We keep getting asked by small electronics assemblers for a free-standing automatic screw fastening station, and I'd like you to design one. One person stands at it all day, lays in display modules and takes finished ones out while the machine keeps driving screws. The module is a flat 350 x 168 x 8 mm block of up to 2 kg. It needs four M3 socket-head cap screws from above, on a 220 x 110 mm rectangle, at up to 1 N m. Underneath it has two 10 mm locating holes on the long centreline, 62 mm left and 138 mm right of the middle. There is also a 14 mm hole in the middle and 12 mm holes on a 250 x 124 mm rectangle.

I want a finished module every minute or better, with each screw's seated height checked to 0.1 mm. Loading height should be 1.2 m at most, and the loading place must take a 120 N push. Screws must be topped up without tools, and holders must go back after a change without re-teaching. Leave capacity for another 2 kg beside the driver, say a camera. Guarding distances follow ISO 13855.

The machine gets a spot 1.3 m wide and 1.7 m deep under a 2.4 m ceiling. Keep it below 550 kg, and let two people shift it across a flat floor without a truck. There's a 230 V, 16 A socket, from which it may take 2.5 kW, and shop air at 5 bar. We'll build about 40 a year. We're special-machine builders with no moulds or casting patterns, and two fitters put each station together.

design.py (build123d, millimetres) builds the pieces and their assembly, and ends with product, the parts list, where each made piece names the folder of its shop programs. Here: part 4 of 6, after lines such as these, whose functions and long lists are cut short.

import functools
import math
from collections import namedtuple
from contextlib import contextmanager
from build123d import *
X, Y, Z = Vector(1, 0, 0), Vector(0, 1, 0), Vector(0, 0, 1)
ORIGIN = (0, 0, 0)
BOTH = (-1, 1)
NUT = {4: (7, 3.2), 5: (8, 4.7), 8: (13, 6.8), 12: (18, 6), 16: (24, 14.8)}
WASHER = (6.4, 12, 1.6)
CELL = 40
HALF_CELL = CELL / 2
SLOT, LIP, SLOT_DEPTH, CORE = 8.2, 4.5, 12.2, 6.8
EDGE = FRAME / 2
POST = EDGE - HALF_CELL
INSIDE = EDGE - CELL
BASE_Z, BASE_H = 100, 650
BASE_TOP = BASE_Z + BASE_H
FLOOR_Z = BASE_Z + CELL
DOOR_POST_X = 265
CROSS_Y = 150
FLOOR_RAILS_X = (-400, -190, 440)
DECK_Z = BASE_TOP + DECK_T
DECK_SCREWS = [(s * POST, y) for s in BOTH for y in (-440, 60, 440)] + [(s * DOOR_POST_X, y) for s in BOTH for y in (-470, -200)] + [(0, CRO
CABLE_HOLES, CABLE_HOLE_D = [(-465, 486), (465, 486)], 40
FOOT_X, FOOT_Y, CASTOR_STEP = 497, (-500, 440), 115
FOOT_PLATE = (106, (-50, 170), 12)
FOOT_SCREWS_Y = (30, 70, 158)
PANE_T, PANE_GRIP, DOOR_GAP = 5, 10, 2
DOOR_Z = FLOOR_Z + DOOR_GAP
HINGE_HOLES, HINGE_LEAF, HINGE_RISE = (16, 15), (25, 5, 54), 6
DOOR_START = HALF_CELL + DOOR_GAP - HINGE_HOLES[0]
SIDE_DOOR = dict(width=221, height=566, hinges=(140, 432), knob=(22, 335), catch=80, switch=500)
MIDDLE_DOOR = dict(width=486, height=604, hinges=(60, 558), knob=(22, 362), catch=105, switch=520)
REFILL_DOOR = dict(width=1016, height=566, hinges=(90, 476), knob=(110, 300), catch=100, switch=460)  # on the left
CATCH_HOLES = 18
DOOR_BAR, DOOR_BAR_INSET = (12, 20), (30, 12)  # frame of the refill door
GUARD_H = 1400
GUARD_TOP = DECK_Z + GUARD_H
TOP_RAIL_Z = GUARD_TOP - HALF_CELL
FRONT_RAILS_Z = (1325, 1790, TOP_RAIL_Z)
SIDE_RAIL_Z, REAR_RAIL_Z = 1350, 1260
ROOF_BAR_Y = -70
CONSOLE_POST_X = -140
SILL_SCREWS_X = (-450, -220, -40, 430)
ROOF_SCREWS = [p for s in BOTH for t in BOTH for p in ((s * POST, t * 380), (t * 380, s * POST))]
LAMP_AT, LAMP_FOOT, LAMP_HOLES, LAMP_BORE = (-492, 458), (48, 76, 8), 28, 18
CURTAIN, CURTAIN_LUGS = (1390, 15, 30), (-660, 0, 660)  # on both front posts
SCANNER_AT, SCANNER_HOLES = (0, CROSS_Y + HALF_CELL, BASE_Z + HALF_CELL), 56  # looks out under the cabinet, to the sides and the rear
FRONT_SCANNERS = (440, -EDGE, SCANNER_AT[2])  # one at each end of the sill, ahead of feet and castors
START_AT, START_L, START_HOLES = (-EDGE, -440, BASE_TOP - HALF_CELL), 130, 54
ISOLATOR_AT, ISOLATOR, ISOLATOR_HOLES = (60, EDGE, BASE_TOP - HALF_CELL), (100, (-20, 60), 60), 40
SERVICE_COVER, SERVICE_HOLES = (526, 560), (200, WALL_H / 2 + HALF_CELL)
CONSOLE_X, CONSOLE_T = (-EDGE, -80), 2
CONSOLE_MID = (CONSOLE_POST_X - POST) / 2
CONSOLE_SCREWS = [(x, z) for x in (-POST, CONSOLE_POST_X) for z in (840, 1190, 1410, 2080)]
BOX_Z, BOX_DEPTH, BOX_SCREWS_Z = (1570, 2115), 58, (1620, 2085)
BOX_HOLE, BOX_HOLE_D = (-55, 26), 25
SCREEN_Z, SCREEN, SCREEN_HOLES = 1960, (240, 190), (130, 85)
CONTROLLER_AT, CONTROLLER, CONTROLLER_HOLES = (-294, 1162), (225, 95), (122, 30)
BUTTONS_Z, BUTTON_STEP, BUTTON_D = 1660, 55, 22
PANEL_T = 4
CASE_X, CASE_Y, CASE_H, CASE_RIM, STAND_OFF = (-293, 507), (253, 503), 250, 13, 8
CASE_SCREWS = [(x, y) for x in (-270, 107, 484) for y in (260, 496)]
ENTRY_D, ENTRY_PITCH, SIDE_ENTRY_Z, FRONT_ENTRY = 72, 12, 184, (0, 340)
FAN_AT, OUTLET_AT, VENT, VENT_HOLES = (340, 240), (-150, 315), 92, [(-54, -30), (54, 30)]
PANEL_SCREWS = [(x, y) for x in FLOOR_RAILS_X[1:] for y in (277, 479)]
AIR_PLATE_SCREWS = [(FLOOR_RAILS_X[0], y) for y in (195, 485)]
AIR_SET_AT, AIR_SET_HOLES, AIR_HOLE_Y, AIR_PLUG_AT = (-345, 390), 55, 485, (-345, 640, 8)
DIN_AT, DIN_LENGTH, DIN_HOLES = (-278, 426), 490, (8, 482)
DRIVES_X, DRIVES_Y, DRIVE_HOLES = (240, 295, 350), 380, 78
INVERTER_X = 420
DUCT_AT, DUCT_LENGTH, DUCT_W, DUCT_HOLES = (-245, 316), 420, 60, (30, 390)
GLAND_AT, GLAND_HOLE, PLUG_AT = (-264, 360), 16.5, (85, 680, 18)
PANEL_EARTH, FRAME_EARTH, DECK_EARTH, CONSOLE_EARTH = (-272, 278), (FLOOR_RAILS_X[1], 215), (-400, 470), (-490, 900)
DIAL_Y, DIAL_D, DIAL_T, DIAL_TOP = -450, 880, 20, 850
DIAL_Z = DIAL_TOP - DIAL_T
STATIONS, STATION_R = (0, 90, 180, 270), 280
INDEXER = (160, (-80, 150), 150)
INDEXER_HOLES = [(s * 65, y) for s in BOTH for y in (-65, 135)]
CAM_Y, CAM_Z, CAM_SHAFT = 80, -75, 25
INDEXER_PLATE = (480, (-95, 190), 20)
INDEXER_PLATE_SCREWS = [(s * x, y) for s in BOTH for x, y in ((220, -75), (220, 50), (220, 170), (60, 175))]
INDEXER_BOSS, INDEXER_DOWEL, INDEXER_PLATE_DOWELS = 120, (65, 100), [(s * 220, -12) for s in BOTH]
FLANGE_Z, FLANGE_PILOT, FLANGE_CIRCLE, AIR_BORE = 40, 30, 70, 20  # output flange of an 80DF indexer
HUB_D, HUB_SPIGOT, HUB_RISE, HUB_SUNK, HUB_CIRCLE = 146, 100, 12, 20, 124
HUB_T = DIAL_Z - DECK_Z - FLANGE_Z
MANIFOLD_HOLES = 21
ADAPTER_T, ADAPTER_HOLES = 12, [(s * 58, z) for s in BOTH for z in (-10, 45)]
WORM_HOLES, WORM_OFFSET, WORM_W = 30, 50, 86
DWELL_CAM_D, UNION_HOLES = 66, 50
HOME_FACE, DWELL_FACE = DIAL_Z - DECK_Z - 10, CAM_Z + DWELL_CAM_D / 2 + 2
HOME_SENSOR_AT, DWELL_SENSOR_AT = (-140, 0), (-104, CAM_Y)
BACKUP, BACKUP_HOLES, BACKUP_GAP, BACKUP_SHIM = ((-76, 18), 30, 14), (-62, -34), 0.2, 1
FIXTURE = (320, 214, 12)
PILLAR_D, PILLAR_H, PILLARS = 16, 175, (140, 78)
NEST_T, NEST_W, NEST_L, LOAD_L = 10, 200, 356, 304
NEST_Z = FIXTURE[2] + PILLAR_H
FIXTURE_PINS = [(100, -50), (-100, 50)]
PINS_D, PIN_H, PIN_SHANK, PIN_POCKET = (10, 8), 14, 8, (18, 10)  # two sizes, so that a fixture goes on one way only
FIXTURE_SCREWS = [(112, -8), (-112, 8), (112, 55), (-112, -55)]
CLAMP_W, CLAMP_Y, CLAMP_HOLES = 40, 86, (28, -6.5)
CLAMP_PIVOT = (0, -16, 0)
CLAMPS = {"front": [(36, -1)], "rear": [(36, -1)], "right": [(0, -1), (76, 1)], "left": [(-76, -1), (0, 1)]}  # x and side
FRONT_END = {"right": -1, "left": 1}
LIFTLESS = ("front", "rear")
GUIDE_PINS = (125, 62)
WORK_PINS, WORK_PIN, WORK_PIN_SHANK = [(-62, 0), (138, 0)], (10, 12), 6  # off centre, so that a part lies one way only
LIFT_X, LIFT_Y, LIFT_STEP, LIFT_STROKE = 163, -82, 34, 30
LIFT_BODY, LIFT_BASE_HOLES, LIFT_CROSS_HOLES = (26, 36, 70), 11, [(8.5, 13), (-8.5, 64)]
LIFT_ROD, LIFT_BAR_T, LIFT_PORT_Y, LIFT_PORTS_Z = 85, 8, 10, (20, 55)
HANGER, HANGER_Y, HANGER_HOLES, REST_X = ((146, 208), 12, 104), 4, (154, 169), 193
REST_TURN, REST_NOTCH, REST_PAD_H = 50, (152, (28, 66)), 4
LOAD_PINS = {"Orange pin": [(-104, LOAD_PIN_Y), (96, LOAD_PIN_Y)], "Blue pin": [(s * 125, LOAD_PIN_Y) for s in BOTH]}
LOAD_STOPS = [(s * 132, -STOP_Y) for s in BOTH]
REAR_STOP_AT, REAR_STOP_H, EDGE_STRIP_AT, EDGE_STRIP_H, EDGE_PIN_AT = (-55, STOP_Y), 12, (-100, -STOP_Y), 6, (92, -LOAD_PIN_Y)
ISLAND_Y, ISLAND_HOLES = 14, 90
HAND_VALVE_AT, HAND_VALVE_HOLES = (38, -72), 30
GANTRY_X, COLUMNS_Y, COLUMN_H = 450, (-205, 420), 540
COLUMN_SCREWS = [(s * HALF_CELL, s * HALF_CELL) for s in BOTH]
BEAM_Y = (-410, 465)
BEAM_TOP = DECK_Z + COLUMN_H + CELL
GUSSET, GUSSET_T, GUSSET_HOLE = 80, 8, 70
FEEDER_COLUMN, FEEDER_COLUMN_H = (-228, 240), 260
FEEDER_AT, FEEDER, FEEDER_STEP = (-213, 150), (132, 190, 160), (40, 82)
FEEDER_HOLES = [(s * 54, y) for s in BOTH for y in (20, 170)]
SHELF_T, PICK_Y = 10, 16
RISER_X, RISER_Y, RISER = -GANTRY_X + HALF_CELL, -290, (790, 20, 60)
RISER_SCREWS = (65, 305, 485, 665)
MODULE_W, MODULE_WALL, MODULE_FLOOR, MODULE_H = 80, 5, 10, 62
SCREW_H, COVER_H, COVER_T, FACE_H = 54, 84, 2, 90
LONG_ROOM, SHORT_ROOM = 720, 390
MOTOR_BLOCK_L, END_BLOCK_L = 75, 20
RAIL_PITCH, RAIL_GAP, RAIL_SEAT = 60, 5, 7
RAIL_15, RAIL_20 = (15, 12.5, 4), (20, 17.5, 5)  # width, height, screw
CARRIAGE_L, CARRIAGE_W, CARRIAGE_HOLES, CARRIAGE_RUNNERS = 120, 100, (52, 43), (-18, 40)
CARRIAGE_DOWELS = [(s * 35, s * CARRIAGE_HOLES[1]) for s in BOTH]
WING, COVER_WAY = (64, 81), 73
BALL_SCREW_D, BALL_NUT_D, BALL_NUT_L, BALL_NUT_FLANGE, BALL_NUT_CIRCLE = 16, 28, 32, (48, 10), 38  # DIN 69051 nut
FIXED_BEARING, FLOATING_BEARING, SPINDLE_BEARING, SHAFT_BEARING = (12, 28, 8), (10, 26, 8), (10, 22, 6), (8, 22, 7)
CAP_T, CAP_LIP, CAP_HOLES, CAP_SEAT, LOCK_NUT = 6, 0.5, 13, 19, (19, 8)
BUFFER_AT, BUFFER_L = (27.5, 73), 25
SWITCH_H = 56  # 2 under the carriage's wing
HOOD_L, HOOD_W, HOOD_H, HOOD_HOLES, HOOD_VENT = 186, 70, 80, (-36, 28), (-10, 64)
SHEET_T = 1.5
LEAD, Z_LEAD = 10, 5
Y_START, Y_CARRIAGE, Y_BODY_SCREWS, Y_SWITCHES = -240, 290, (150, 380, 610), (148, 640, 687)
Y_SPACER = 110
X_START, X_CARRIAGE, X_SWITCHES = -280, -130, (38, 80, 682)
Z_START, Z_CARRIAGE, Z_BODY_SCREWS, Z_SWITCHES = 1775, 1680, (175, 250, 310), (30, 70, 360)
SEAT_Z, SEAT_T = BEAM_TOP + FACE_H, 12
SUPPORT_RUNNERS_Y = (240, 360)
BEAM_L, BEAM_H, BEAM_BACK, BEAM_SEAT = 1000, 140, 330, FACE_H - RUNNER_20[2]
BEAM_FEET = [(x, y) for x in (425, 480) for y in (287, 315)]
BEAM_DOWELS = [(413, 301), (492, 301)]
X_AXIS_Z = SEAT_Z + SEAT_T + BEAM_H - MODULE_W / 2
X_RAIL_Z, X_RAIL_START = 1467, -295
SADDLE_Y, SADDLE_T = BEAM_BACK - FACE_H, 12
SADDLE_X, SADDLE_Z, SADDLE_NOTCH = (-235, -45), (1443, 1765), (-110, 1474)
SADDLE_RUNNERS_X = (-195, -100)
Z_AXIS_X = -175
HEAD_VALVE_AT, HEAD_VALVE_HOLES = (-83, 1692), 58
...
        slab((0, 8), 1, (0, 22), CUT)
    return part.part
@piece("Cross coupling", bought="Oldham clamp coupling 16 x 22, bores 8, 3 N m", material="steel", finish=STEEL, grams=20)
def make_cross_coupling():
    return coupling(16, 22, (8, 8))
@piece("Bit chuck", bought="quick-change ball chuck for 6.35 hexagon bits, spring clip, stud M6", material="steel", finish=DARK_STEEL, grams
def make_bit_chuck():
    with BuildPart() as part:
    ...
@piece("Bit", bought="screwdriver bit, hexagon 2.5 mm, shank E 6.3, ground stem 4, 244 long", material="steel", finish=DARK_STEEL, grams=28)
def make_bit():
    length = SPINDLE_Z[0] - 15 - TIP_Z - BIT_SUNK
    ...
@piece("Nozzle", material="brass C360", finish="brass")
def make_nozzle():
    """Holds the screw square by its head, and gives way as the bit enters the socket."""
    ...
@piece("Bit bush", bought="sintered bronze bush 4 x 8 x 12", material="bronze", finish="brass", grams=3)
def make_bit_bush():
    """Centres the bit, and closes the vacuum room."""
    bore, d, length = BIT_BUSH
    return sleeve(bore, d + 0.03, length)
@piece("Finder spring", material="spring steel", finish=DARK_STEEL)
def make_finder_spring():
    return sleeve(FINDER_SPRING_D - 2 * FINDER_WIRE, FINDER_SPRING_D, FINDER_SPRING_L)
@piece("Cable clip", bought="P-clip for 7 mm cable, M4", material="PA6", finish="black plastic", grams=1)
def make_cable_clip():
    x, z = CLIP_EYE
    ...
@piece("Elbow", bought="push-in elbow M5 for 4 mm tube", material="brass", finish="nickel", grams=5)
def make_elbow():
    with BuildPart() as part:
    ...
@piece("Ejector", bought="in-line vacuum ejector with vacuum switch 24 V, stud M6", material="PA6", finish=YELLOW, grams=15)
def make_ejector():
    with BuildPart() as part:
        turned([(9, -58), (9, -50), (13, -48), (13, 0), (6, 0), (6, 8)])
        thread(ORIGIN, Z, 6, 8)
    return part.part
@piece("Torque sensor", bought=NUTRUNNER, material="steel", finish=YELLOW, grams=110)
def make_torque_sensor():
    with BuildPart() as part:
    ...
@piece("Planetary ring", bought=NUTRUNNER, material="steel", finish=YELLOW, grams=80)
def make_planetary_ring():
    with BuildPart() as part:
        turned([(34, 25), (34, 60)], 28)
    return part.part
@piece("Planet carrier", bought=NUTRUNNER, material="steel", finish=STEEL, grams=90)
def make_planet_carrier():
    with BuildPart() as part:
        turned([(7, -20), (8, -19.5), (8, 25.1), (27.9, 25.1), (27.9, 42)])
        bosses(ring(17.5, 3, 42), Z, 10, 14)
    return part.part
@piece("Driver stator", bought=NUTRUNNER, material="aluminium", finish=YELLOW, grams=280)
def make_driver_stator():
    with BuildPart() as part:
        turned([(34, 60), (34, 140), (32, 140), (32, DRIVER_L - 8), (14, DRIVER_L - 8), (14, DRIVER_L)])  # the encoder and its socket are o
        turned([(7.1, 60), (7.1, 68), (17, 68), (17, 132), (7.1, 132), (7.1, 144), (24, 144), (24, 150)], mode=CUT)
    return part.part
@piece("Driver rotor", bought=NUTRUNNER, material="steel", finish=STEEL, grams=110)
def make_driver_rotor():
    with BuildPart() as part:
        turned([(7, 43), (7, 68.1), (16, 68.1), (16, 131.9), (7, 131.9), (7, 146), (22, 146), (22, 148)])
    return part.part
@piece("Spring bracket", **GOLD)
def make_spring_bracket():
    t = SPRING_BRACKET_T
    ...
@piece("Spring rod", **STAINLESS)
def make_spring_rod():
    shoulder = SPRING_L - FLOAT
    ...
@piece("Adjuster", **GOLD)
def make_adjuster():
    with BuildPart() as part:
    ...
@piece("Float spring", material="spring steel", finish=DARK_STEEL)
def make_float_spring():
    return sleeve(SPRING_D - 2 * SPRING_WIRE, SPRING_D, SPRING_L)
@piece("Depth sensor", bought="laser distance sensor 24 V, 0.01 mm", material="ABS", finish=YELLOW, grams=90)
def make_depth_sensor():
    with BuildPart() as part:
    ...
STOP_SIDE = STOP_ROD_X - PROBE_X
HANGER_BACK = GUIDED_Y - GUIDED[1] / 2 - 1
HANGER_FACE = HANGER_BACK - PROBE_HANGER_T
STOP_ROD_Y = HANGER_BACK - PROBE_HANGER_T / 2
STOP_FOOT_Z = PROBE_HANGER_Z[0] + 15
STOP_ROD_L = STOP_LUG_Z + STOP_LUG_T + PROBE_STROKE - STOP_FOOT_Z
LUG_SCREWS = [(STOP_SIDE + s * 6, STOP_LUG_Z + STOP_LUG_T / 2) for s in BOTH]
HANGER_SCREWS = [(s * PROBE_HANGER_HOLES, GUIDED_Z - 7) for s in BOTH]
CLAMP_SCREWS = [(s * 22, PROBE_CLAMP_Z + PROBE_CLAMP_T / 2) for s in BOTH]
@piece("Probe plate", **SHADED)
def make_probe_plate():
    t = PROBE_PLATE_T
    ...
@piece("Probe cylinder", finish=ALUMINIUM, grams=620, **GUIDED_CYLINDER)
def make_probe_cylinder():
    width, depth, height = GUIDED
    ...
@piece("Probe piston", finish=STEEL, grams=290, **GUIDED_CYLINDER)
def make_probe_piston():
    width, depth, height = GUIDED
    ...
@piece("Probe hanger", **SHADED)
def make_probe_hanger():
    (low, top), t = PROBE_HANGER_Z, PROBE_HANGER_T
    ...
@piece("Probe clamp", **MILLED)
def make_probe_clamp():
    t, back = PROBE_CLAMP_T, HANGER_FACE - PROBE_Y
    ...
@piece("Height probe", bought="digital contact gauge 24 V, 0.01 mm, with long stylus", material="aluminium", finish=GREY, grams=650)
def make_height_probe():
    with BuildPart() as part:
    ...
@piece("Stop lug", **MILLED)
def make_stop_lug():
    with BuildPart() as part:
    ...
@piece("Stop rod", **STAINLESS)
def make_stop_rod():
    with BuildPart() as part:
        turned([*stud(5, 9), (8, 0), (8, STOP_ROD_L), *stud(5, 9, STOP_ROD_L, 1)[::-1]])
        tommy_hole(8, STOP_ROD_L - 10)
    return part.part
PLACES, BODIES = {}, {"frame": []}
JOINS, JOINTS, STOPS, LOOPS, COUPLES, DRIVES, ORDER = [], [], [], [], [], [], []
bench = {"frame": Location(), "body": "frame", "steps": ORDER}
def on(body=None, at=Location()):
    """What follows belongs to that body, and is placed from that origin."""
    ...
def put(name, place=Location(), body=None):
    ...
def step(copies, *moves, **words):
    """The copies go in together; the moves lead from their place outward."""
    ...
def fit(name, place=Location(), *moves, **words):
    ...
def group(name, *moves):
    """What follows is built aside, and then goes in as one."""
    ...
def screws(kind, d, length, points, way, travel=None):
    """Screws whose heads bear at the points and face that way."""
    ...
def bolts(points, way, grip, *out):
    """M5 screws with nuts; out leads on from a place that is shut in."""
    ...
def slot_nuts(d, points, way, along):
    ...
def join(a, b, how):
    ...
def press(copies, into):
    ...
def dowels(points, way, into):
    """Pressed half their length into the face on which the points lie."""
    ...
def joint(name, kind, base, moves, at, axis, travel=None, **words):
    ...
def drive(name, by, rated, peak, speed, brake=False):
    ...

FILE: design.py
def rail(name, place, *moves):
    """A profile gets its end screws, whose heads then slide into its neighbours' slots."""
    SHAPES[name]()
    with group(f"{name.lower()} {len(PLACES.get(name, [])) + 1}", *moves), on(at=place):
        fit(name)
        for end in (0, 1):
            way = Z if end else -Z
            points = [Vector(t["from"]) + way * LIP for t in SHAPES[name].threads if bool(t["from"][2]) == bool(end)]
            if points:
                screws("Button", 8, 20, points, way)


def screw_on(name, points, kind, length, grip):
    """A piece on profiles whose slots run along x, by M5 screws."""
    slot_nuts(5, level(points, 0), Z, X)
    copy = fit(name, Location(), Z * 30)
    screws(kind, 5, length, level(points, grip), Z)
    return copy


def glaze(bay, place, *moves):
    with group(f"{bay.lower()} glazing {len(PLACES.get(bay + ' pane', [])) + 1}", *moves):
        fit(bay + " pane", place)
        fit(bay + " gasket", place, in_place="wound")  # strips pushed onto the pane's edges


def across(y, z, x=-INSIDE):
    return lay((x, y, z), X, Y)


def lengthwise(x, z, y=-INSIDE):
    return lay((x, y, z), Y, -X)


def cabinet_wall(name):
    """Two deep rails along x and a mullion."""
    rail(name, across(0, BASE_Z + CELL))
    rail("Wall mullion", Pos(0, 0, BASE_Z + 2 * CELL), X * 560)
    rail(name, lay((-INSIDE, 0, BASE_TOP - CELL), X, -Y), X * 1060)


def build_cabinet():
    low, high = BASE_Z + HALF_CELL, BASE_TOP - HALF_CELL
    rail("Floor cross rail", across(CROSS_Y, low))
    for x in FLOOR_RAILS_X:
        rail("Floor rail", lengthwise(x, low, CROSS_Y + HALF_CELL), X * (EDGE - x))
    for s in BOTH:
        rail("Cross post", Pos(s * DOOR_POST_X, CROSS_Y, FLOOR_Z), X * s * 300)
    rail("Deck cross rail", across(CROSS_Y, high), X * 1060)
    for s in BOTH:
        rail("Deck bearer", lengthwise(s * DOOR_POST_X, high), X * s * 300)
    with group("rear wall", X * 1060), on(at=Pos(0, POST)):
        cabinet_wall("Rear rail")
    for s, side in zip(BOTH, ("left", "right")):
        with group(side + " wall", -Y * 1060), on(at=Pos(s * POST, 0) * Rot(0, 0, 90)):
            cabinet_wall("Side rail")
            for end, x in zip(BOTH, (-INSIDE, HALF_CELL)):
                glaze("Wall", lay((x, 0, BASE_Z + 2 * CELL), -Y), X * end * 540)
    with group("door frame", -Z * 45, -Y * 80):
        rail("Front sill", across(-POST, low))
        for s in BOTH:
            rail("Door post", Pos(s * DOOR_POST_X, -POST, FLOOR_Z), X * s * 300)
        for x in (-INSIDE, DOOR_POST_X + HALF_CELL):
            rail("Door head", across(-POST, high, x), Z * 60)
    step([put("Base post", Pos(p)) for p in corners(POST, POST, BASE_Z)], Z * (BASE_H + 20))
    under = BASE_Z - FOOT_PLATE[2]
    for s in BOTH:
        for y, inward in zip(FOOT_Y, (1, -1)):
            points = [(s * POST, y + inward * v) for v in FOOT_SCREWS_Y]
            slot_nuts(6, level(points, BASE_Z), -Z, Y)
            fit("Foot plate", lay((s * FOOT_X, y, under), Z, X * inward), -Z * 30)
            screws("Cap", 6, 20, level(points, under), -Z)
            castor = Pos(s * FOOT_X, y + inward * CASTOR_STEP, under)
            step([put("Castor fork", castor), put("Castor wheel", castor)], -Z * 30)
            with group(f"foot {len(PLACES['Foot plate'])}", -Z * 50):
                fit("Foot", Pos(s * FOOT_X, y))
                fit(nut(16), lay((s * FOOT_X, y, under), -Z), Z * 60)


def gland(point, way, wall):
    fit("Gland", lay(point, way), way * 30)
    fit("Gland nut", lay(Vector(point) - way * wall, -way), way * -15)


PANEL_TOP, AIR_TOP = FLOOR_Z + STAND_OFF + PANEL_T, FLOOR_Z + PANEL_T
EARTH_POINTS = {"panel": Pos(*PANEL_EARTH, PANEL_TOP), "frame": Pos(*FRAME_EARTH, FLOOR_Z), "deck": lay((*DECK_EARTH, BASE_TOP), -Z),
                "console": lay((CONSOLE_EARTH[0], EDGE, CONSOLE_EARTH[1]), -Y, -Z)}


def earth_point(name):
    with on(at=EARTH_POINTS[name]):
        fit("Earth lock washer", Location(), Z * 20)
        fit("Earth lug", Pos(0, 0, 1), Z * 20)
        screws("Button", 4, 8, [(0, 0, 2)], Z)


DEVICE_ROW = ["Breaker", "Contactor", "Contactor", "Power supply", "Fuse module", "Safety relay", "PLC", "Terminal strip"]
DEVICES_X = [DIN_AT[0] + 17 + sum(DEVICES[name][0] + 1 for name in DEVICE_ROW[:k]) for k in range(len(DEVICE_ROW))]


def build_panel():
    top = PANEL_TOP
    fit("Electrical panel", Pos(0, 0, top - PANEL_T))
    earth_point("panel")
    fit("Mounting rail", Pos(*DIN_AT, top), Z * 40)
    screws("Button", 4, 6, [(DIN_AT[0] + x, DIN_AT[1], top + 1) for x in DIN_HOLES], Z)
    for name, x in zip(DEVICE_ROW, DEVICES_X):
        join(fit(name, Pos(x, DIN_AT[1], top), X * (DIN_AT[0] + DIN_LENGTH + 5 - x), Z * 150), "Mounting rail-1", "clamp")  # each slides on from the rail's end
    fit("Wire duct", Pos(*DUCT_AT, top), Z * 150)
    step([put("Servo drive", Pos(x, DRIVES_Y, top)) for x in DRIVES_X] + [put("Inverter", Pos(INVERTER_X, DRIVES_Y, top))], Z * 160)
    screws("Button", 4, 8, level(DRIVE_FEET + [(DUCT_AT[0] + x, DUCT_AT[1]) for x in DUCT_HOLES], top + 3), Z)


def build_controls():
    slot_nuts(6, level(PANEL_SCREWS + AIR_PLATE_SCREWS, FLOOR_Z), Z, Y)
    slot_nuts(4, [(*FRAME_EARTH, FLOOR_Z)], Z, Y)
    earth_point("frame")
    for place in (lay(SCANNER_AT, Y), *[lay((s * FRONT_SCANNERS[0], *FRONT_SCANNERS[1:]), -Y, -X) for s in BOTH]):
        with on(at=place):
            screw_on("Floor scanner", [(s * SCANNER_HOLES, 0) for s in BOTH], "Button", 10, 2)
    with group("air plate", Z * 700):
        fit("Air plate", Pos(0, 0, FLOOR_Z))
        gland((AIR_SET_AT[0], AIR_HOLE_Y, AIR_TOP), Z, PANEL_T)
        fit("Air set", Pos(*AIR_SET_AT, AIR_TOP), Z * 30)
        screws("Button", 4, 8, [(AIR_SET_AT[0], AIR_SET_AT[1] + s * AIR_SET_HOLES, AIR_TOP + 3) for s in BOTH], Z)
    screws("Button", 6, 12, level(AIR_PLATE_SCREWS, AIR_TOP), Z)
    with group("enclosure", Z * 700):
        case = fit("Enclosure")
        gland((*GLAND_AT, FLOOR_Z + SHEET_T), Z, SHEET_T)
        for place, way in ((SIDE_ENTRY, -X), (on_case_front(FRONT_ENTRY, SHEET_T), -Y)):
            join(fit("Entry plate", place, way * 20), case, "snap")
    with group("electrical panel", Z * 700):
        build_panel()
    screws("Button", 6, 20, level(PANEL_SCREWS, PANEL_TOP), Z)
    for name, at in (("Filter fan", FAN_AT), ("Outlet filter", OUTLET_AT)):
        with on(at=on_case_front(at)):
            fit(name, Location(), Z * 40)
            bolts(level(VENT_HOLES, 3), Z, 3 + SHEET_T, Y * 600)
    fit("Enclosure lid", Pos(0, 0, FLOOR_Z + CASE_H), Z * 30)
    screws("Button", 4, 8, level(CASE_SCREWS, FLOOR_Z + CASE_H + SHEET_T), Z)
    step([put("Mains plug", lay(PLUG_AT, Y)), put("Air plug", lay(AIR_PLUG_AT, Y))], Y * 30)


def build_deck():
    slot_nuts(6, level(DECK_SCREWS[:-1], BASE_TOP), Z, Y)
    slot_nuts(6, level(DECK_SCREWS[-1:], BASE_TOP), Z, X)
    with group("deck", Z * 60):
        fit("Deck", Pos(0, 0, BASE_TOP))
        earth_point("deck")
        for p in CABLE_HOLES:
            join(fit("Grommet", Pos(*p, BASE_TOP), Z * 30), "Deck-1", "snap")
        step([put("Gantry column", Pos(*p, DECK_Z)) for p in COLUMNS] + [put("Feeder column", Pos(*FEEDER_COLUMN, DECK_Z))], Z * 30)
        screws("Cap", 8, 25, level(COLUMN_FEET, BASE_TOP), -Z)
        uprights = [(x + s * HALF_CELL, y - CELL, DECK_Z + GUSSET_HOLE) for x, y in COLUMNS for s in BOTH]
        slot_nuts(6, uprights, -Y, Z)
        step([put("Gusset", Pos(x, y - CELL, DECK_Z)) for x, y in COLUMNS], Z * 600)
        screws("Cap", 6, 16, [(x, y - GUSSET_T, z) for x, y, z in uprights], -Y)
        screws("Cap", 6, 16, [(x, y - GUSSET_HOLE, DECK_Z + GUSSET_T) for x, y, z in uprights], Z)
        step([put("Rear post" if y > 0 else "Front post", Pos(x, y, DECK_Z)) for x, y in POST_FEET], Z * 600)
        screws("Sunk", 8, 30, level(POST_FEET, BASE_TOP), -Z)
        for name, start, xs in (("Short sill", -INSIDE, SILL_SCREWS_X[:2]), ("Long sill", CONSOLE_POST_X + HALF_CELL, SILL_SCREWS_X[2:])):
            with group(name.lower(), Y * 60):
                fit(name, across(POST, DECK_Z + HALF_CELL, start))
                slot_nuts(6, [(x, POST, DECK_Z) for x in xs], -Z, X)
        screws("Sunk", 6, 20, [(x, POST, BASE_TOP) for x in SILL_SCREWS_X], -Z)
    screws("Sunk", 6, 20, level(DECK_SCREWS, DECK_Z), Z)


def build_guard():
    def drop(z):
        return Z * (GUARD_TOP + CELL - z)
    rear_x = CONSOLE_POST_X + HALF_CELL
    glaze("Lower rear", lay((rear_x, POST, DECK_Z + CELL), -Y), drop(DECK_Z))
    with group("rear middle", drop(DECK_Z)):
        rail("Console rail", across(POST, REAR_RAIL_Z))
        rail("Lower console post", Pos(CONSOLE_POST_X, POST, DECK_Z), -X * 420)
    glaze("Upper rear", lay((rear_x, POST, REAR_RAIL_Z + HALF_CELL), -Y), drop(REAR_RAIL_Z))
    with group("rear head", drop(REAR_RAIL_Z)):
        rail("Console rail", across(POST, TOP_RAIL_Z))
        rail("Upper console post", Pos(CONSOLE_POST_X, POST, REAR_RAIL_Z + HALF_CELL), -X * 420)
    glaze("Lower side", lay((POST, -INSIDE, DECK_Z), X), drop(DECK_Z))
    for s in BOTH:
        rail("Guard rail", lengthwise(s * POST, SIDE_RAIL_Z), drop(SIDE_RAIL_Z))
        glaze("Upper side", lay((s * POST, -INSIDE, SIDE_RAIL_Z + HALF_CELL), X), drop(SIDE_RAIL_Z))
    for z in FRONT_RAILS_Z:
        rail("Guard rail", across(-POST, z), drop(z))
    for s in BOTH:
        with on(at=lay((s * POST, -EDGE, DECK_Z + GUARD_H / 2), -Y, Z * -s)):
            screw_on("Light curtain", [(x, 0) for x in CURTAIN_LUGS], "Button", 10, 2)
    with group("roof frame", Z * 60):
        rail("Guard rail", across(ROOF_BAR_Y, TOP_RAIL_Z))
        for s in BOTH:
            rail("Roof rail", lengthwise(s * POST, TOP_RAIL_Z), Y * 520)
    slot_nuts(5, level(ROOF_SCREWS[::2], GUARD_TOP), Z, Y)
    slot_nuts(5, level(ROOF_SCREWS[1::2], GUARD_TOP), Z, X)
    with group("roof", Z * 30):
        fit("Roof", Pos(0, 0, GUARD_TOP))
        fit("Lamp foot", Pos(*LAMP_AT, GUARD_TOP + PANE_T), Z * 20)
        screws("Sunk", 5, 20, level(LAMP_SCREWS, GUARD_TOP + PANE_T + LAMP_FOOT[2]), Z)
        step([put(nut(5), lay(p, -Z)) for p in level(LAMP_SCREWS, GUARD_TOP)], -Z * 20)
    screws("Button", 5, 16, level(ROOF_SCREWS, GUARD_TOP + PANE_T), Z)


def build_console():
    for s in BOTH:
        slot_nuts(5, [(CONSOLE_MID + s * BOX[0] / 2, POST, z) for z in BOX_SCREWS_Z], X * -s, Z)
    box = fit("Console box", lay((CONSOLE_MID, EDGE - BOX_DEPTH, BOX_MID), Y), Y * 90)
    join(fit("Console grommet", Pos(CONSOLE_MID + BOX_HOLE[0], EDGE - BOX_DEPTH + BOX_HOLE[1], BOX_Z[0]), Z * 20), box, "snap")
    for s in BOTH:
        screws("Button", 5, 10, [(CONSOLE_MID + s * (BOX[0] / 2 - SHEET_T), POST, z) for z in BOX_SCREWS_Z], X * -s)
    slot_nuts(5, [(x, EDGE, z) for x, z in CONSOLE_SCREWS], Y, Z)
    face = EDGE + CONSOLE_T
    with group("console", Y * 150):
        fit("Console wall", lay((0, face, 0), -Y))
        earth_point("console")
        fit(nut(4), lay((CONSOLE_EARTH[0], face, CONSOLE_EARTH[1]), Y), Y * 20)
        for name, at, pattern in (("Touch screen", (CONSOLE_MID, SCREEN_Z), SCREEN_HOLES), ("Driver controller", CONTROLLER_AT, CONTROLLER_HOLES)):
            fit(name, lay((at[0], face, at[1]), Y), Y * 140)
            screws("Button", 5, 8, [(x, EDGE, z) for x, z, _ in corners(*pattern, about=at)], -Y)
        step([put(name, lay((x, face, BUTTONS_Z), Y)) for name, x in zip(("Stop button", "Push button", "Push button", "Alarm lamp"), BUTTONS_X)], Y * 60)
        step([put("Button nut", lay((x, EDGE, BUTTONS_Z), -Y)) for x in BUTTONS_X], -Y * 130)
    screws("Button", 5, 10, [(x, face, z) for x, z in CONSOLE_SCREWS], Y)


def frame_door():
    """About the middle of the pane's inner face."""
    width, depth = DOOR_BAR
    with group("refill door frame", Z * 30):
        for s in BOTH:
            fit("Door rail", Pos(0, s * RAIL_STEP), Y * s * 20)
            if s < 0:
                step([put("Door stile", Pos(x, 0)) for x in STILES], Y * 20)
            screws("Button", 5, 25, [(x, s * (RAIL_STEP + width / 2), depth / 2) for x in STILES], Y * s)
    screws("Button", 5, 12, level(DOOR_FRAME_SCREWS, -PANE_T), -Z)


def hang_door(title, name, sizes, post_x, hand, framed=False):
    """hand is the way along x from the hinges to the knob."""
    pin = Vector(post_x + hand * HINGE_HOLES[0], -EDGE - HINGE_RISE, DOOR_Z)
    edge = pin.X + hand * (DOOR_START + sizes["width"])
    front, back = -EDGE - HINGE_LEAF[1], -EDGE + PANE_T
    blocks = []
    for block, z in (("Door catch", sizes["catch"]), ("Door switch", sizes["switch"])):
        with on(at=lay((edge + hand * DOOR_GAP, -POST, DOOR_Z + z), X * -hand, Z)):
            blocks.append(screw_on(block, [(s * CATCH_HOLES, 0) for s in BOTH], "Cap", 16, 7))
    heights = [DOOR_Z + z + s * HINGE_HOLES[1] for z in sizes["hinges"] for s in BOTH]
    slot_nuts(5, [(post_x, -EDGE, z) for z in heights], -Y, Z)
    with group(title, -Y * 400), on(title):
        fit(name, lay((pin.X, -EDGE + PANE_T / 2, DOOR_Z), Y * -hand, X * hand))
        if framed:
            with on(at=lay((pin.X + hand * DOOR_MIDDLE[0], back, DOOR_Z + DOOR_MIDDLE[1]), Y)):
                frame_door()
        for z in sizes["hinges"]:
            place = lay(pin + Z * z, Z * hand, X * hand)
            step([put("Frame leaf", place, "frame"), put("Door leaf", place)], -Y * 30)
        x = pin.X + hand * HINGE_HOLES[0]
        screws("Sunk", 5, 16, [(x, front, z) for z in heights], -Y)
        step([put(nut(5), lay((x, back, z), Y)) for z in heights], Y * 20)
        x, z = edge - hand * sizes["knob"][0], DOOR_Z + sizes["knob"][1]
        screws("Button", 5, 12, [(x, back, z)], Y)
        fit("Knob", lay((x, -EDGE, z), -Y), -Y * 30)
        points = [(edge - hand * 10, -EDGE, DOOR_Z + sizes[key]) for key in ("catch", "switch")]
        screws("Button", 5, 10, points, -Y)
        strikes = step([put(mate, lay((x, back, z), Y)) for mate, (x, _, z) in zip(("Strike", "Switch actuator"), points)], Y * 20)
    screws("Sunk", 5, 16, [(post_x, front, z) for z in heights], -Y)
    joint(title, "hinge", "frame", title, pin, Z * -hand, (0, 170), holds_by="hand")  # shut, its magnet catch holds it
    STOPS.append({"joint": title, "at": 0, "between": [strikes[0], blocks[0]]})


def build_doors():
    hang_door("left door", "Side door", SIDE_DOOR, -DOOR_POST_X, -1)
    hang_door("middle door", "Middle door", MIDDLE_DOOR, DOOR_POST_X, -1)
    hang_door("right door", "Side door", SIDE_DOOR, DOOR_POST_X, 1)
    with on(at=lay((0, 0, DECK_Z - FLOOR_Z), Z, -Y)):
        hang_door("refill door", "Refill door", REFILL_DOOR, -POST, 1, framed=True)
    for s in BOTH:
        with on(at=lay((s * POST / 2, EDGE, BASE_Z + BASE_H / 2), Y)):
            screw_on("Service cover", corners(*SERVICE_HOLES), "Button", 12, PANE_T)
    with on(at=lay(START_AT, -X)):
        screw_on("Start station", [(s * START_HOLES, 0) for s in BOTH], "Cap", 16, 7)
    with on(at=lay(ISOLATOR_AT, Y, -X)):
        screw_on("Main isolator", [(s * ISOLATOR_HOLES, 0) for s in BOTH], "Cap", 16, 7)


def couple(follower, leader, ratio, between):
    COUPLES.append({"follows": follower, "drive": leader, "ratio": ratio, "between": list(between), "unit": True})


def build_indexer():
    side, under, plate = INDEXER[0] / 2, -INDEXER[2], INDEXER_PLATE[2]
    dowels(level(INDEXER_PLATE_DOWELS, 0), Z, "Deck-1")
    fit("Indexer plate", Location(), Z * 30)
    screws("Cap", 8, 20, level(INDEXER_PLATE_SCREWS, plate - 9), Z)
    with group("indexer", -Z * 70, -Y * 520):
        turret, cam = put("Turret", body="dial"), put("Globoidal cam", body="cam")
        step([put("Indexer housing"), turret, cam, put("Turret seal", Pos(0, 0, 19)), *[put("Turret bearing", Pos(0, 0, z)) for z in (-146, -2)],
              *[put(name, lay(beside_cam(s * x, [ORIGIN])[0], X * s)) for name, x in (("Cam bearing", 58), ("Cam seal", 73)) for s in BOTH]])
        dowels([(*INDEXER_DOWEL, 0)], Z, "Indexer housing-1")
        with group("gear motor", X * 120):
            wheel, rotor, stator = put("Worm wheel", body="cam"), put("Dial rotor", body="dial rotor"), put("Dial stator")
            step([put("Gear case"), wheel, rotor, stator, put("Dial brake")])
            fit("Gearbox adapter", lay((side, CAM_Y, CAM_Z), X), -X * 30)
            screws("Sunk", 8, 25, beside_cam(side, corners(WORM_HOLES, WORM_HOLES)), -X)
        screws("Cap", 8, 25, beside_cam(WORM_X, ADAPTER_HOLES), X)
        with on("cam"):
            fit("End washer", lay((WORM_END + 2, CAM_Y, CAM_Z), X), X * 20)
            screws("Cap", 8, 20, beside_cam(WORM_END + 5, [ORIGIN]), X)
            with on(at=lay((DWELL_SENSOR_AT[0], CAM_Y, CAM_Z), X, -Y)):
                fit("Dwell cam", Location(), -Z * 40)
                screws("Set", 5, 10, [(0, -CAM_SHAFT / 2 - 10, 0)], -Y)
        step([put("Union stator", Pos(0, 0, under)), put("Union rotor", Pos(0, 0, under), "dial")], -Z * 30)
        screws("Button", 5, 12, [(s * UNION_HOLES, 0, under - 3) for s in BOTH], -Z)
    screws("Cap", 10, 30, level(INDEXER_HOLES, plate - 5), Z)
    step([put("Proximity switch", lay((*HOME_SENSOR_AT, HOME_FACE), -Z)), put("Proximity switch", Pos(*DWELL_SENSOR_AT, DWELL_FACE))], Z * 80)
    step([put(nut(12), Pos(*p, plate)) for p in (HOME_SENSOR_AT, DWELL_SENSOR_AT)], Z * 60)
    joint("dial", "hinge", "frame", "dial", ORIGIN, Z)
    joint("cam", "hinge", "frame", "cam", CAM_AXIS, X)
    joint("dial rotor", "hinge", "frame", "dial rotor", WORM_AXIS, Y)
    couple("cam", "dial", len(STATIONS), (cam, turret))
    couple("dial rotor", "cam", 50, (rotor, wheel))
    drive("dial", (stator, rotor), 100, 200, 56, True)  # a step in 1.6 s at 1400 rpm, without the dwell


def build_fixture_base(title):
    """Stands on the dial's face."""
    base = FIXTURE[2]
    plate = fit("Fixture base")
    press(step([put(name, Pos(*p, base)) for name, p in zip(("Locating bush", "Small locating bush"), FIXTURE_PINS)], Z * 30), plate)
    step([put("Pillar", Pos(p)) for p in corners(*PILLARS, base)], Z * 20)
    screws("Sunk", 6, 20, corners(*PILLARS), -Z)
    if title == "front":
        fit("Valve island", Pos(0, ISLAND_Y, base), Z * 200)
        screws("Cap", 4, 30, [(s * ISLAND_HOLES, ISLAND_Y, base + 20) for s in BOTH], Z)
    if title in LIFTLESS:
        fit("Hand valve", Pos(*HAND_VALVE_AT, base), Z * 200)
        screws("Cap", 4, 30, [(HAND_VALVE_AT[0] + s * HAND_VALVE_HOLES, HAND_VALVE_AT[1], base + 22) for s in BOTH], Z)


def build_nest(title):
    top = NEST_Z + NEST_T
    clamps = [f"{title} {'outer' if side < 0 else 'inner'} clamp" for _, side in CLAMPS[title]]
    unclamped = dict.fromkeys(clamps, 90)
    with group(title + " nest", Z * 220):
        nest = fit("Load plate" if title in LIFTLESS else title.capitalize() + " nest plate", Pos(0, 0, NEST_Z))
        press(step([put(name, Pos(*p, top)) for name, p in zip(("Round work pin", "Diamond work pin"), WORK_PINS)], Z * 30), nest)
        if title in LIFTLESS:
            press([fit("Round work pin", Pos(*EDGE_PIN_AT, top), Z * 30)], nest)
        else:
            step([put("Guide pin", Pos(p)) for p in corners(*GUIDE_PINS, top)] + [put("Washer", Pos(0, 0, top))], Z * 30)
            fit("Centre rod", Pos(0, 0, top + WASHER[2]), Z * 30)
            build_lifts(title, unclamped)
    screws("Sunk", 6, 20, corners(*PILLARS, top), Z)
    if title in LIFTLESS:
        with on(at=Pos(0, 0, top)):
            build_stops()
    else:
        name = title + " part"
        with on(name):
            work = fit("Workpiece", Pos(0, 0, top), Z * 130)
        STOPS.append({"joint": name, "at": 0, "between": [work, nest]})
        joint(name, "slide", "dial", name, (0, 0, top), Z, (0, 130), comes_out=True, holds_by="hand", after=unclamped)  # let go, it drops back on its pins
    for name, (x, side) in zip(clamps, CLAMPS[title]):
        with on(at=lay((x, side * CLAMP_Y, NEST_Z), Z, X * -side)):
            pair = step([put("Clamp body"), put("Clamp arm", body=name)], -Y * 40, Z * 120)
            screws("Button", 4, 16, [(s * CLAMP_HOLES[0], CLAMP_HOLES[1], NEST_T) for s in BOTH], Z)
            joint(name, "screw", "dial", name, CLAMP_PIVOT, Z, (0, 90), pitch=40)  # it lifts as it swings
            drive(name, pair, 1, 1.2, 300)


def build_stops():
    """They lead the part's edges, 0.5 off, onto the fixture's two pins."""
    step([put(name, Pos(p)) for name, points in LOAD_PINS.items() for p in points] + [put("Corner stop", Pos(p)) for p in LOAD_STOPS], Z * 30)
    screws("Cap", 5, 20, level(LOAD_STOPS, 11), Z)
    step([put("Edge strip", Pos(EDGE_STRIP_AT)), put("Rear stop", Pos(REAR_STOP_AT))], Z * 30)
    screws("Sunk", 5, 16, [(*EDGE_STRIP_AT, EDGE_STRIP_H)], Z)
    fit("Thumb screw", Pos(*REAR_STOP_AT, REAR_STOP_H), Z * 40)


def lift(name, place, stroke, pin_name, pin_way, after, turn=0):
    """A small cylinder with a bar and a pin; stroke is how far its rod stands out."""
    with on(at=place):
        pair = step([put("Lift cylinder"), put("Lift piston", Pos(0, 0, stroke), name)])
        joint(name, "slide", "dial", name, ORIGIN, pin_way, (0, LIFT_STROKE), after=after)
        drive(name, pair, 75, 100, 200)
    rod = (place * Pos(0, 0, LIFT_ROD + stroke + LIFT_BAR_T / 2)).position
    with on(name, Pos(rod - Z * LIFT_BAR_T / 2) * Rot(0, 0, turn)):
        fit("Lift bar", Location(), pin_way * 20)
        fit(nut(6, True), lay((Z + pin_way) * LIFT_BAR_T / 2, pin_way), pin_way * 20)
        fit(pin_name, Pos(0, LIFT_STEP, LIFT_BAR_T), Z * 20)


def build_lifts(title, unclamped):
    """A pin and a rest at each end rise together, and lift the unclamped part level off its locating pins."""
    top, low, y = NEST_Z + NEST_T, NEST_Z - HANGER[2], HANGER_Y + HANGER[1] / 2 + LIFT_BODY[1] / 2
    for s in BOTH:
        name = f"{title} {'front' if s == FRONT_END[title] else 'rear'}"
        with group(name + " pin", -Z * 30):
            lift(name + " pin", lay((s * LIFT_X, LIFT_Y, NEST_Z), -Z, -X), LIFT_STROKE, "Lifting pin", -Z, unclamped)
        screws("Sunk", 4, 16, [(s * LIFT_X, LIFT_Y + t * LIFT_BASE_HOLES, top) for t in BOTH], Z)
        with group(name + " rest", -Z * 30):
            lift(name + " rest", lay((s * REST_X, y, low), Z, X * s), 0, "Rest pad", Z, unclamped, s * REST_TURN)
            fit("Lift hanger", lay((0, HANGER_Y, low), Z, X * s), -Y * 20)
            screws("Cap", 4, 45, [(s * (REST_X + x), y + LIFT_BODY[1] / 2, low + z) for x, z in LIFT_CROSS_HOLES], Y)
        screws("Sunk", 4, 20, [(s * x, HANGER_Y, top) for x in HANGER_HOLES], Z)


def build_dial():
    with on(at=Pos(0, DIAL_Y, DECK_Z)):
        build_indexer()
    for place in BACKUPS:
        with on(at=place):
            fit("Backup shim", Location(), Z * 30)
            fit("Backup block", Pos(0, 0, BACKUP_SHIM), Z * 30)
            screws("Cap", 8, 25, [(x, 0, BACKUP_SHIM + BACKUP[2]) for x in BACKUP_HOLES], Z)
    with on("dial", Pos(0, DIAL_Y, DIAL_Z)):
        hub = fit("Hub", Pos(0, 0, -HUB_T), Z * 30)
        screws("Cap", 8, 35, ring(FLANGE_CIRCLE, 6, HUB_RISE - HUB_SUNK), Z)
        join(fit("Hub dowel", Pos(level(HUB_DOWEL, -24)[0]), Z * 50), hub, "press")
        with group("dial plate", Z * 40):
            dial = fit("Dial")
            screws("Cap", 8, 16, [(*HOME_SENSOR_AT, 0)], -Z)  # target for the station-one switch
            step([put(name, station(turn) * lay((*p, DIAL_T), Z, Vector(p))) for turn in STATIONS for name, p in zip(("Round pin", "Diamond pin"), FIXTURE_PINS)], Z * 40)
            for name, z in (("Washer", PIN_POCKET[1]), (nut(6, True), PIN_POCKET[1] - WASHER[2])):
                step([put(name, lay(p, -Z)) for p in at_stations(FIXTURE_PINS, z)], -Z * 30)
            join(fit("Antistatic mat", Pos(0, 0, DIAL_T), Z * 40), dial, "glue")
        screws("Cap", 8, 25, ring(HUB_CIRCLE, 6, DIAL_T - 9), Z)
        fit("Air manifold", Pos(0, 0, HUB_RISE), Z * 30)
        screws("Cap", 5, 25, [(0, s * MANIFOLD_HOLES, HUB_RISE + 15) for s in BOTH], Z)
        for turn, title in zip(STATIONS, ("front", "right", "rear", "left")):
            with on(at=Pos(0, 0, DIAL_T) * station(turn)):
                with group(title + " fixture", Z * 40):
                    build_fixture_base(title)
                screws("Cap", 8, 25, level(FIXTURE_SCREWS, FIXTURE[2]), Z)
                build_nest(title)


FEEDER_Z = DECK_Z + FEEDER_COLUMN_H + SHELF_T


def build_feeder():
    fit("Feeder shelf", Pos(*FEEDER_AT, FEEDER_Z - SHELF_T), Z * 30)
    screws("Sunk", 8, 30, [(FEEDER_COLUMN[0] + u, FEEDER_COLUMN[1] + v, FEEDER_Z) for u, v in COLUMN_SCREWS], Z)
    with on(at=Pos(*FEEDER_AT, FEEDER_Z)):
        fit("Screw presenter", Location(), Z * 30)
        screws("Cap", 4, 16, level(FEEDER_HOLES, -SHELF_T), -Z)


def bearing(kind, place, turning, *moves):
    return step([put(kind + " inner ring", place, turning), put(kind + " outer ring", place)], *moves)


def guide(name, size, length, place, runner_name, runners, body):
    """A rail is screwed down, and its runners are pushed on from its far end."""
    with on(at=place):
        fit(name, Location(), Z * 70)
        screws("Cap", size[2], 16, [(x, 0, RAIL_SEAT) for x in rail_holes(length)], Z)
        step([put(runner_name, Pos(x, 0), body) for x in runners], X * (length + 50 - min(runners)))


def build_module(axis, moving, room, carriage_x, switches, lead, way, spacer=0):
    """Fills a channel that is already there; way is 1 if the axis counts along the module's x."""
    fixed, turning = bench["body"], axis + " screw"
    size, motor = ("Long", "Servo") if room == LONG_ROOM else ("Short", "Z")

    def on_screw(x, roll=1):
        return lay((x, 0, SCREW_H), X, Y * roll)
    guide(size + " rail", RAIL_15, room - 2 * RAIL_GAP, Pos(RAIL_GAP, 0, MODULE_FLOOR), "Runner", [carriage_x + x - RAIL_GAP for x in CARRIAGE_RUNNERS], moving)
    face = carriage_x - CARRIAGE_L / 2
    with on(moving):
        with group(axis + " carriage", Z * 50), on(at=Pos(carriage_x, 0)):
            carriage = fit("Carriage")
            dowels(level(CARRIAGE_DOWELS, FACE_H), Z, carriage)
        screws("Cap", 4, 40, [(carriage_x + x, y, WING[1] - 12) for x, y in RUNNER_SCREWS], Z)
        shaft, ball = step([put(size + " ball screw", on_screw(0), turning), put(size + " ball nut", on_screw(face))], -X * (room + 30 - face))
        screws("Cap", 5, 20, about_screw(face - BALL_NUT_FLANGE[1], NUT_HOLES), -X)
    fit("Bearing cap", on_screw(CAP_LIP), -X * 60)
    for k in (1, 2):  # slip fits: the lock nut clamps the inner rings, the cap the outer ones
        bearing("Fixed", on_screw(-k * FIXED_BEARING[2]), turning, -X * 50)
    step([put("Lock nut", on_screw(-2 * FIXED_BEARING[2] - LOCK_NUT[1]), turning)], -X * 40)
    with group(axis + " motor block", -X * (70 + spacer)):
        fit("Motor block")
        if spacer:
            fit("Buffer spacer", lay((0, *BUFFER_AT), X), X * 20)
        near = fit("Buffer", lay((spacer, *BUFFER_AT), X), X * 20)
    screws("Cap", 4, 25, about_screw(-CAP_SEAT, corners(CAP_HOLES, CAP_HOLES)), -X, 90)
    bearing("Floating", on_screw(room + 4), turning, X * 30)
    step([put("Shaft clip", lay((room + 4 + FLOATING_BEARING[2], 0, SCREW_H), X, -Z), turning)], Z * 30)
    with group(axis + " end block", X * 50):
        fit("End block", Pos(room, 0))
        far = fit("Buffer", lay((room, *BUFFER_AT), -X), -X * 20)
    screws("Sunk", 6, 20, block_feet(room), -Z)
    hub = step([put("Servo coupling", on_screw(-62), turning)], -X * 60)[0]
    flange_place = on_screw(-MOTOR_BLOCK_L, 1 if axis == "X" else -1)
    stator, rotor = put(motor + " stator", flange_place), put(motor + " rotor", flange_place, turning)
    step([stator, rotor, put(motor + " encoder", flange_place)] + ([put("Z brake", flange_place)] if axis == "Z" else []), -X * 45)
    screws("Cap", 5, 16, about_screw(-MOTOR_BLOCK_L - 7, SERVO_HOLES), -X, 140)
    join(hub, shaft, "clamp")
    join(hub, rotor, "clamp")
    step([put("Limit switch", lay((x, MODULE_W / 2, SWITCH_H), Y)) for x in switches], Y * 30)
    screws("Cap", 3, 10, [(x, MODULE_W / 2 + 5, SWITCH_H) for x in switches], Y)
    ends = {near: way * (spacer + BUFFER_L - face), far: way * (room - BUFFER_L - CARRIAGE_L - face)}
    joint(axis, "slide", fixed, moving, (carriage_x, 0, SCREW_H), X * way, sorted(ends.values()))
    STOPS.extend({"joint": axis, "at": at, "between": [carriage, buffer]} for buffer, at in ends.items())
    joint(turning, "hinge", fixed, turning, (0, 0, SCREW_H), X * way)
    couple(turning, axis, -360 / lead, (shaft, ball))
    drive(axis, (stator, rotor), 700, 2100, 50 * lead, axis == "Z")  # 2 pi x torque x 0.9 / lead, at 3000 rpm


def close_module(name, room, lid=True):
    fit(name, Pos(0, 0, COVER_H), Z * 30)
    if lid:
        fit("Coupling lid", Pos(0, 0, COVER_H), Z * 30)
    screws("Button", 4, 8, cover_screws(room, COVER_H + COVER_T) + level(LID_SCREWS, COVER_H + COVER_T), Z)


def build_y_axis():
    for s in BOTH:
        fit("Side beam", lay((s * GANTRY_X, BEAM_Y[0], BEAM_TOP - HALF_CELL), Y), Z * 30)
        screws("Cap", 8, 45, [(s * GANTRY_X + u, y + v, BEAM_TOP - 13) for y in COLUMNS_Y for u, v in COLUMN_SCREWS], Z)
    with on(at=lay((GANTRY_X, Y_START, BEAM_TOP), Z, Y)):
        mounts = [(x, s * HALF_CELL, 0) for x in Y_BODY_SCREWS for s in BOTH]
        slot_nuts(6, mounts, Z, X)
        with group("Y module", Z * 40):
            fit("Y channel")
            build_module("Y", "gantry", LONG_ROOM, Y_CARRIAGE - Y_START, Y_SWITCHES, LEAD, 1, Y_SPACER)
        screws("Button", 6, 20, level(mounts, MODULE_FLOOR), Z, 100)
        with group("hood", Z * 100), on(at=lay((0, 0, COVER_H + COVER_T), -Z)):
            fit("Motor hood")
            fit("Vent plug", lay((HOOD_END, *HOOD_VENT), -X), -X * 20)
            fit("Gland nut", lay((HOOD_END + COVER_T, *HOOD_VENT), X), X * 15, Z * 40)
        close_module("Long cover", LONG_ROOM, False)
    with on(at=lay((RISER_X, RISER_Y, BEAM_TOP), Z, Y)):
        slot_nuts(6, [(x, 0, 0) for x in RISER_SCREWS], Z, X)
        fit("Rail riser", Location(), Z * 30)
        screws("Cap", 6, 40, [(x, 0, RISER[2] - 30) for x in RISER_SCREWS], Z)
        guide("Support rail", RAIL_20, RISER[0], Pos(0, 0, RISER[2]), "Support runner", [y - RISER_Y for y in SUPPORT_RUNNERS_Y], "gantry")
    points = [(-GANTRY_X - HALF_CELL, y) for y in Y_TRAY_SCREWS]
    slot_nuts(5, level(points, BEAM_TOP), Z, Y)
    fit("Y tray", Pos(0, 0, BEAM_TOP), Z * 20, -X * 80)
    screws("Button", 5, 10, level(points[:1], BEAM_TOP + TRAY_T), Z)

def build_x_axis():
    with on("gantry"):
        with group("cross beam", Z * 40):
            with on(at=lay((X_START, BEAM_BACK, X_AXIS_Z), -Y)):
                fit("X beam")
                guide("Support rail", RAIL_20, RISER[0], Pos(X_RAIL_START - X_START, X_RAIL_Z - X_AXIS_Z, BEAM_SEAT), "Support runner", [x - X_RAIL_START for x in SADDLE_RUNNERS_X], "saddle")
                build_module("X", "saddle", LONG_ROOM, X_CARRIAGE - X_START, X_SWITCHES, LEAD, 1)
                close_module("Long cover", LONG_ROOM)
            dowels([(s * x, y, SEAT_Z + SEAT_T) for x, y in BEAM_DOWELS for s in BOTH], -Z, "X beam-1")
            step([put("Drive seat", Pos(0, 0, SEAT_Z)), put("Idle seat", Pos(0, 0, SEAT_Z))], -Z * 30)
            screws("Cap", 6, 16, [(s * x, y, SEAT_Z + 6.5) for x, y in BEAM_FEET for s in BOTH], -Z)
        screws("Cap", 6, 16, level(DRIVE_SEAT_SCREWS, SEAT_Z + SEAT_T - 6.5), Z)
        screws("Cap", 5, 12, level(IDLE_SEAT_SCREWS, SEAT_Z + SEAT_T - 5.5), Z)
        fit("End cover", Pos(0, END_COVER_Y, BEAM_ROOF + COVER_T), -Y * 100)
        screws("Button", 4, 6, [(x, BEAM_BACK - 30, BEAM_ROOF + COVER_T) for x in END_COVER_HOLES], Z)
        fit("X tray", Pos(0, BEAM_BACK, X_TRAY_Z + TRAY_T), Y * 30)
        screws("Button", 5, 10, [(x, BEAM_BACK + TRAY_T, X_TRAY_Z - 17) for x in X_TRAY_SCREWS], Y)
        fit("Tow bracket", Pos(Y_CHAIN_X, TOW_Y, SEAT_Z + SEAT_T), -Y * 40)
        screws("Button", 5, 12, level(TOW_SCREWS, SEAT_Z + SEAT_T + TOW_T), Z)


def build_z_axis():
    with on("saddle"):
        with on(at=lay((0, SADDLE_Y, 0), -Y)):
            fit("Saddle", Location(), Z * 30)
            screws("Cap", 6, 16, level(SADDLE_SCREWS, SADDLE_T - 6.5), Z)
            screws("Cap", 5, 12, level(SADDLE_RUNNER_SCREWS, SADDLE_T - 5.5), Z)
            fit("Head valve", Pos(*HEAD_VALVE_AT, SADDLE_T), Z * 30)
            screws("Cap", 4, 30, level(HEAD_VALVE_SCREWS, SADDLE_T + 20), Z)
        fit("Z anchor bracket", lay((Z_ANCHOR_FACE + TOW_T, SADDLE_Y, Z_ANCHOR_SCREWS[0][1]), Y, -Z), Y * 30)
        screws("Button", 5, 12, [(x, SADDLE_Y + TOW_T, z) for x, z in Z_ANCHOR_SCREWS], Y)
        fit("Tow arm", Pos(ARM_X, 0, SADDLE_Z[1]), Z * 30)
        screws("Button", 5, 12, [(ARM_X + s * 10, SADDLE_Y - SADDLE_T / 2, SADDLE_Z[1] + TOW_T) for s in BOTH], Z)
        with on(at=lay((Z_AXIS_X, SADDLE_Y - SADDLE_T, Z_START), -Y, -Z)):
            with group("Z module", Z * 60):
                fit("Z channel")
                build_module("Z", "head", SHORT_ROOM, Z_START - Z_CARRIAGE, Z_SWITCHES, Z_LEAD, -1)
            screws("Button", 6, 20, [(x, s * HALF_CELL, MODULE_FLOOR) for x in Z_BODY_SCREWS for s in BOTH], Z, 100)
            close_module("Short cover", SHORT_ROOM)


def build_spindle():
    """About the spindle's axis, at true heights."""
    def at(z):
        return Pos(0, 0, z)
    fit("Spindle block", at(SPINDLE_BLOCK_Z[0]))
    with group("spindle cartridge", Z * 160):
        spindle = step([put("Spindle", at(SPINDLE_Z[0]), "spindle")])[0]
        fit("Bearing spacer", at(SPACER_Z), Z * 100)
        for z, way in zip(SPINDLE_BEARINGS_Z, (-Z, Z)):
            inner, _ = bearing("Spindle", at(z), "spindle", way * 70)  # the outer rings slip in, between spacer and tubes
            join(inner, spindle, "press")
    fit("Nose tube", at(NOSE_Z), -Z * 60)
    with on("spindle"):
        with group("bit and chuck", -Z * 230):
            chuck = fit("Bit chuck", at(SPINDLE_Z[0]))
            join(chuck, fit("Bit", at(TIP_Z + BIT_SUNK), -Z * 40), "clamp")  # the hexagon drives it and sprung balls keep it in
        join(chuck, spindle, "glue")  # threadlocker on the stud, as the spindle also runs backward
        lower = fit("Rigid coupling", at(SPINDLE_Z[1] - 10), Z * 30)
        shaft = fit("Drive shaft", at(DRIVE_SHAFT_Z[0]), Z * 30)
    fit("Drive tube", at(DRIVE_TUBE_Z), Z * 310)
    press(bearing("Shaft", at(DRIVE_TUBE_TOP + 0.5), "spindle", Z * 40)[:1], shaft)  # its outer ring floats in the motor seat
    with on("spindle"):
        upper = fit("Cross coupling", at(DRIVE_SHAFT_Z[1] - 10), Z * 30)
    fit("Motor seat", at(MOTOR_SEAT_Z[0]), Z * 60)
    screws("Set", 5, 10, [(0, -GROUND_D / 2 - 10, z) for z in TUBE_SCREWS_Z], -Y)
    with on(at=at(MOTOR_SEAT_Z[1])):
        carrier, rotor, stator = put("Planet carrier", body="spindle"), put("Driver rotor", body="driver rotor"), put("Driver stator")
        step([put("Torque sensor"), put("Planetary ring"), carrier, rotor, stator], Z * 40)
        screws("Cap", 3, 10, corners(DRIVER_HOLES, DRIVER_HOLES, 4), Z)
        fit("Spring rod", Pos(FLOAT_SIDE, 0), Z * 30)
    for hub, shafts in ((lower, (spindle, shaft)), (upper, (shaft, carrier))):
        for copy in shafts:
            join(hub, copy, "clamp")
    fit("Ejector", Pos(EJECTOR_X - SPINDLE_X, 0, SPINDLE_BLOCK_Z[0]), -Z * 30)
    joint("spindle", "hinge", "driver", "spindle", (0, 0, SPINDLE_Z[0]), -Z)
    joint("driver rotor", "hinge", "driver", "driver rotor", (0, 0, MOTOR_SEAT_Z[1] + 100), -Z)
    couple("driver rotor", "spindle", 5, (rotor, carrier))
    drive("spindle", (stator, rotor), 1, 3, 6000)


def build_finder():
    """To change the bit: take out the guide screw, draw off nozzle and spring, and pinch the chuck's sleeve through the windows."""
    fit("Finder spring", Pos(0, 0, NOSE_Z + FINDER_GUIDE), -Z * 110)
    with on("finder"):
        with group("nozzle", -Z * 100):
            nozzle = fit("Nozzle", Pos(0, 0, TIP_Z))
            press([fit("Bit bush", Pos(0, 0, TIP_Z + BIT_BUSH_Z), Z * 40)], nozzle)
            fit("Elbow", lay((-PORT_FLAT, 0, TIP_Z + PORT_Z), -X, Z), -X * 20)
        key = screws("Cap", 3, 5, [(FINDER_SPIGOT / 2, 0, NOSE_Z + FINDER_SCREW)], X)[0]
    joint("finder", "slide", "driver", "finder", (0, 0, NOSE_Z), Z, (0, FINDER_TRAVEL))
    STOPS.extend({"joint": "finder", "at": at, "between": [copy, "Nose tube-1"]} for at, copy in ((0, key), (FINDER_TRAVEL, nozzle)))


def build_driver():
    with on(at=Pos(SPINDLE_X, TOOL_Y)):
        with group("nose guide", -Y * 30):
            bracket = fit("Nose guide", Pos(0, 0, NOSE_GUIDE_Z[0]))
            join(fit("Nose bush", Pos(0, 0, NOSE_GUIDE_Z[0]), Z * 40), bracket, "press")
        screws("Cap", 4, 40, [(x, REACH - 30, sum(NOSE_GUIDE_Z) / 2) for x in FLOAT_HOLES], -Y)
        joint("float", "slide", "head", "driver", (FLOAT_SIDE, REACH, FLOAT_RUNNERS_Z[0]), Z, (0, FLOAT))
        with on("driver"):
            with group("screwdriver", Z * 190, -Y * 60):
                build_spindle()
            screws("Cap", 4, 40, [(x, 9 - DRIVER_W / 2, z) for x in FLOAT_HOLES for z in FLOAT_RUNNERS_Z], -Y)
            build_finder()
        fit("Float spring", Pos(FLOAT_SIDE, 0, MOTOR_SEAT_Z[1]), Z * 180)
        fit("Spring bracket", Pos(0, 0, HEAD_Z[1]), Z * 130)
        top = HEAD_Z[1] + SPRING_BRACKET_T
        screws("Cap", 5, 20, [(x - SPINDLE_X, REACH + HEAD_T / 2, top - 2) for x in SPRING_BRACKET_HOLES], Z)
        with on("driver"):
            stop = fit(nut(8), Pos(FLOAT_SIDE, 0, top), Z * 110)
            fit("Adjuster", Pos(FLOAT_SIDE, 0, top + NUT[8][1]), Z * 100)
    STOPS.append({"joint": "float", "at": 0, "between": [stop, "Spring bracket-1"]})
    STOPS.append({"joint": "float", "at": FLOAT, "between": ["Spring rod-1", "Spring bracket-1"]})


def build_probe():
    """x is measured from the probe's axis."""
    back = HEAD_BACK + PROBE_PLATE_T
    fit("Probe plate", lay((0, back, 0), -Y))
    fit("Stop lug", Pos(STOP_SIDE, STOP_ROD_Y, STOP_LUG_Z), -Y * 20)
    screws("Cap", 4, 20, [(x, back, z) for x, z in LUG_SCREWS], Y)
    place = Pos(0, GUIDED_Y, GUIDED_Z)
    pair = step([put("Probe cylinder", place), put("Probe piston", place, "probe")], -Y * 30)
    screws("Cap", 5, 35, [(x, HEAD_BACK - GUIDED[1] + 6, GUIDED_Z + z) for x, z in GUIDED_HOLES], -Y)
    with on("probe"):
        with group("probe holder", -Y * 30):
            fit("Probe hanger", lay((0, HANGER_BACK, 0), -Y))
            clamp = fit("Probe clamp", Pos(0, PROBE_Y, PROBE_CLAMP_Z), -Y * 20)
            screws("Cap", 5, 18, [(x, HANGER_BACK, z) for x, z in CLAMP_SCREWS], Y)
            join(clamp, fit("Height probe", Pos(0, PROBE_Y, PROBE_TIP_Z), -Z * 280), "clamp")
            screws("Cap", 5, 30, [(-15, PROBE_Y + PINCH_Y, PROBE_CLAMP_Z + PROBE_CLAMP_T / 2)], -X)
        screws("Cap", 5, 20, [(x, HANGER_FACE, z) for x, z in HANGER_SCREWS], -Y)
        fit("Stop rod", Pos(STOP_SIDE, STOP_ROD_Y, STOP_FOOT_Z), Z * 100)
        fit("Knob", Pos(STOP_SIDE, STOP_ROD_Y, STOP_FOOT_Z + STOP_ROD_L), Z * 20)
    joint("probe", "slide", "head", "probe", (0, GUIDED_Y, GUIDED_Z), Z, (-PROBE_STROKE, 0))
    drive("probe", pair, 75, 100, 200, True)
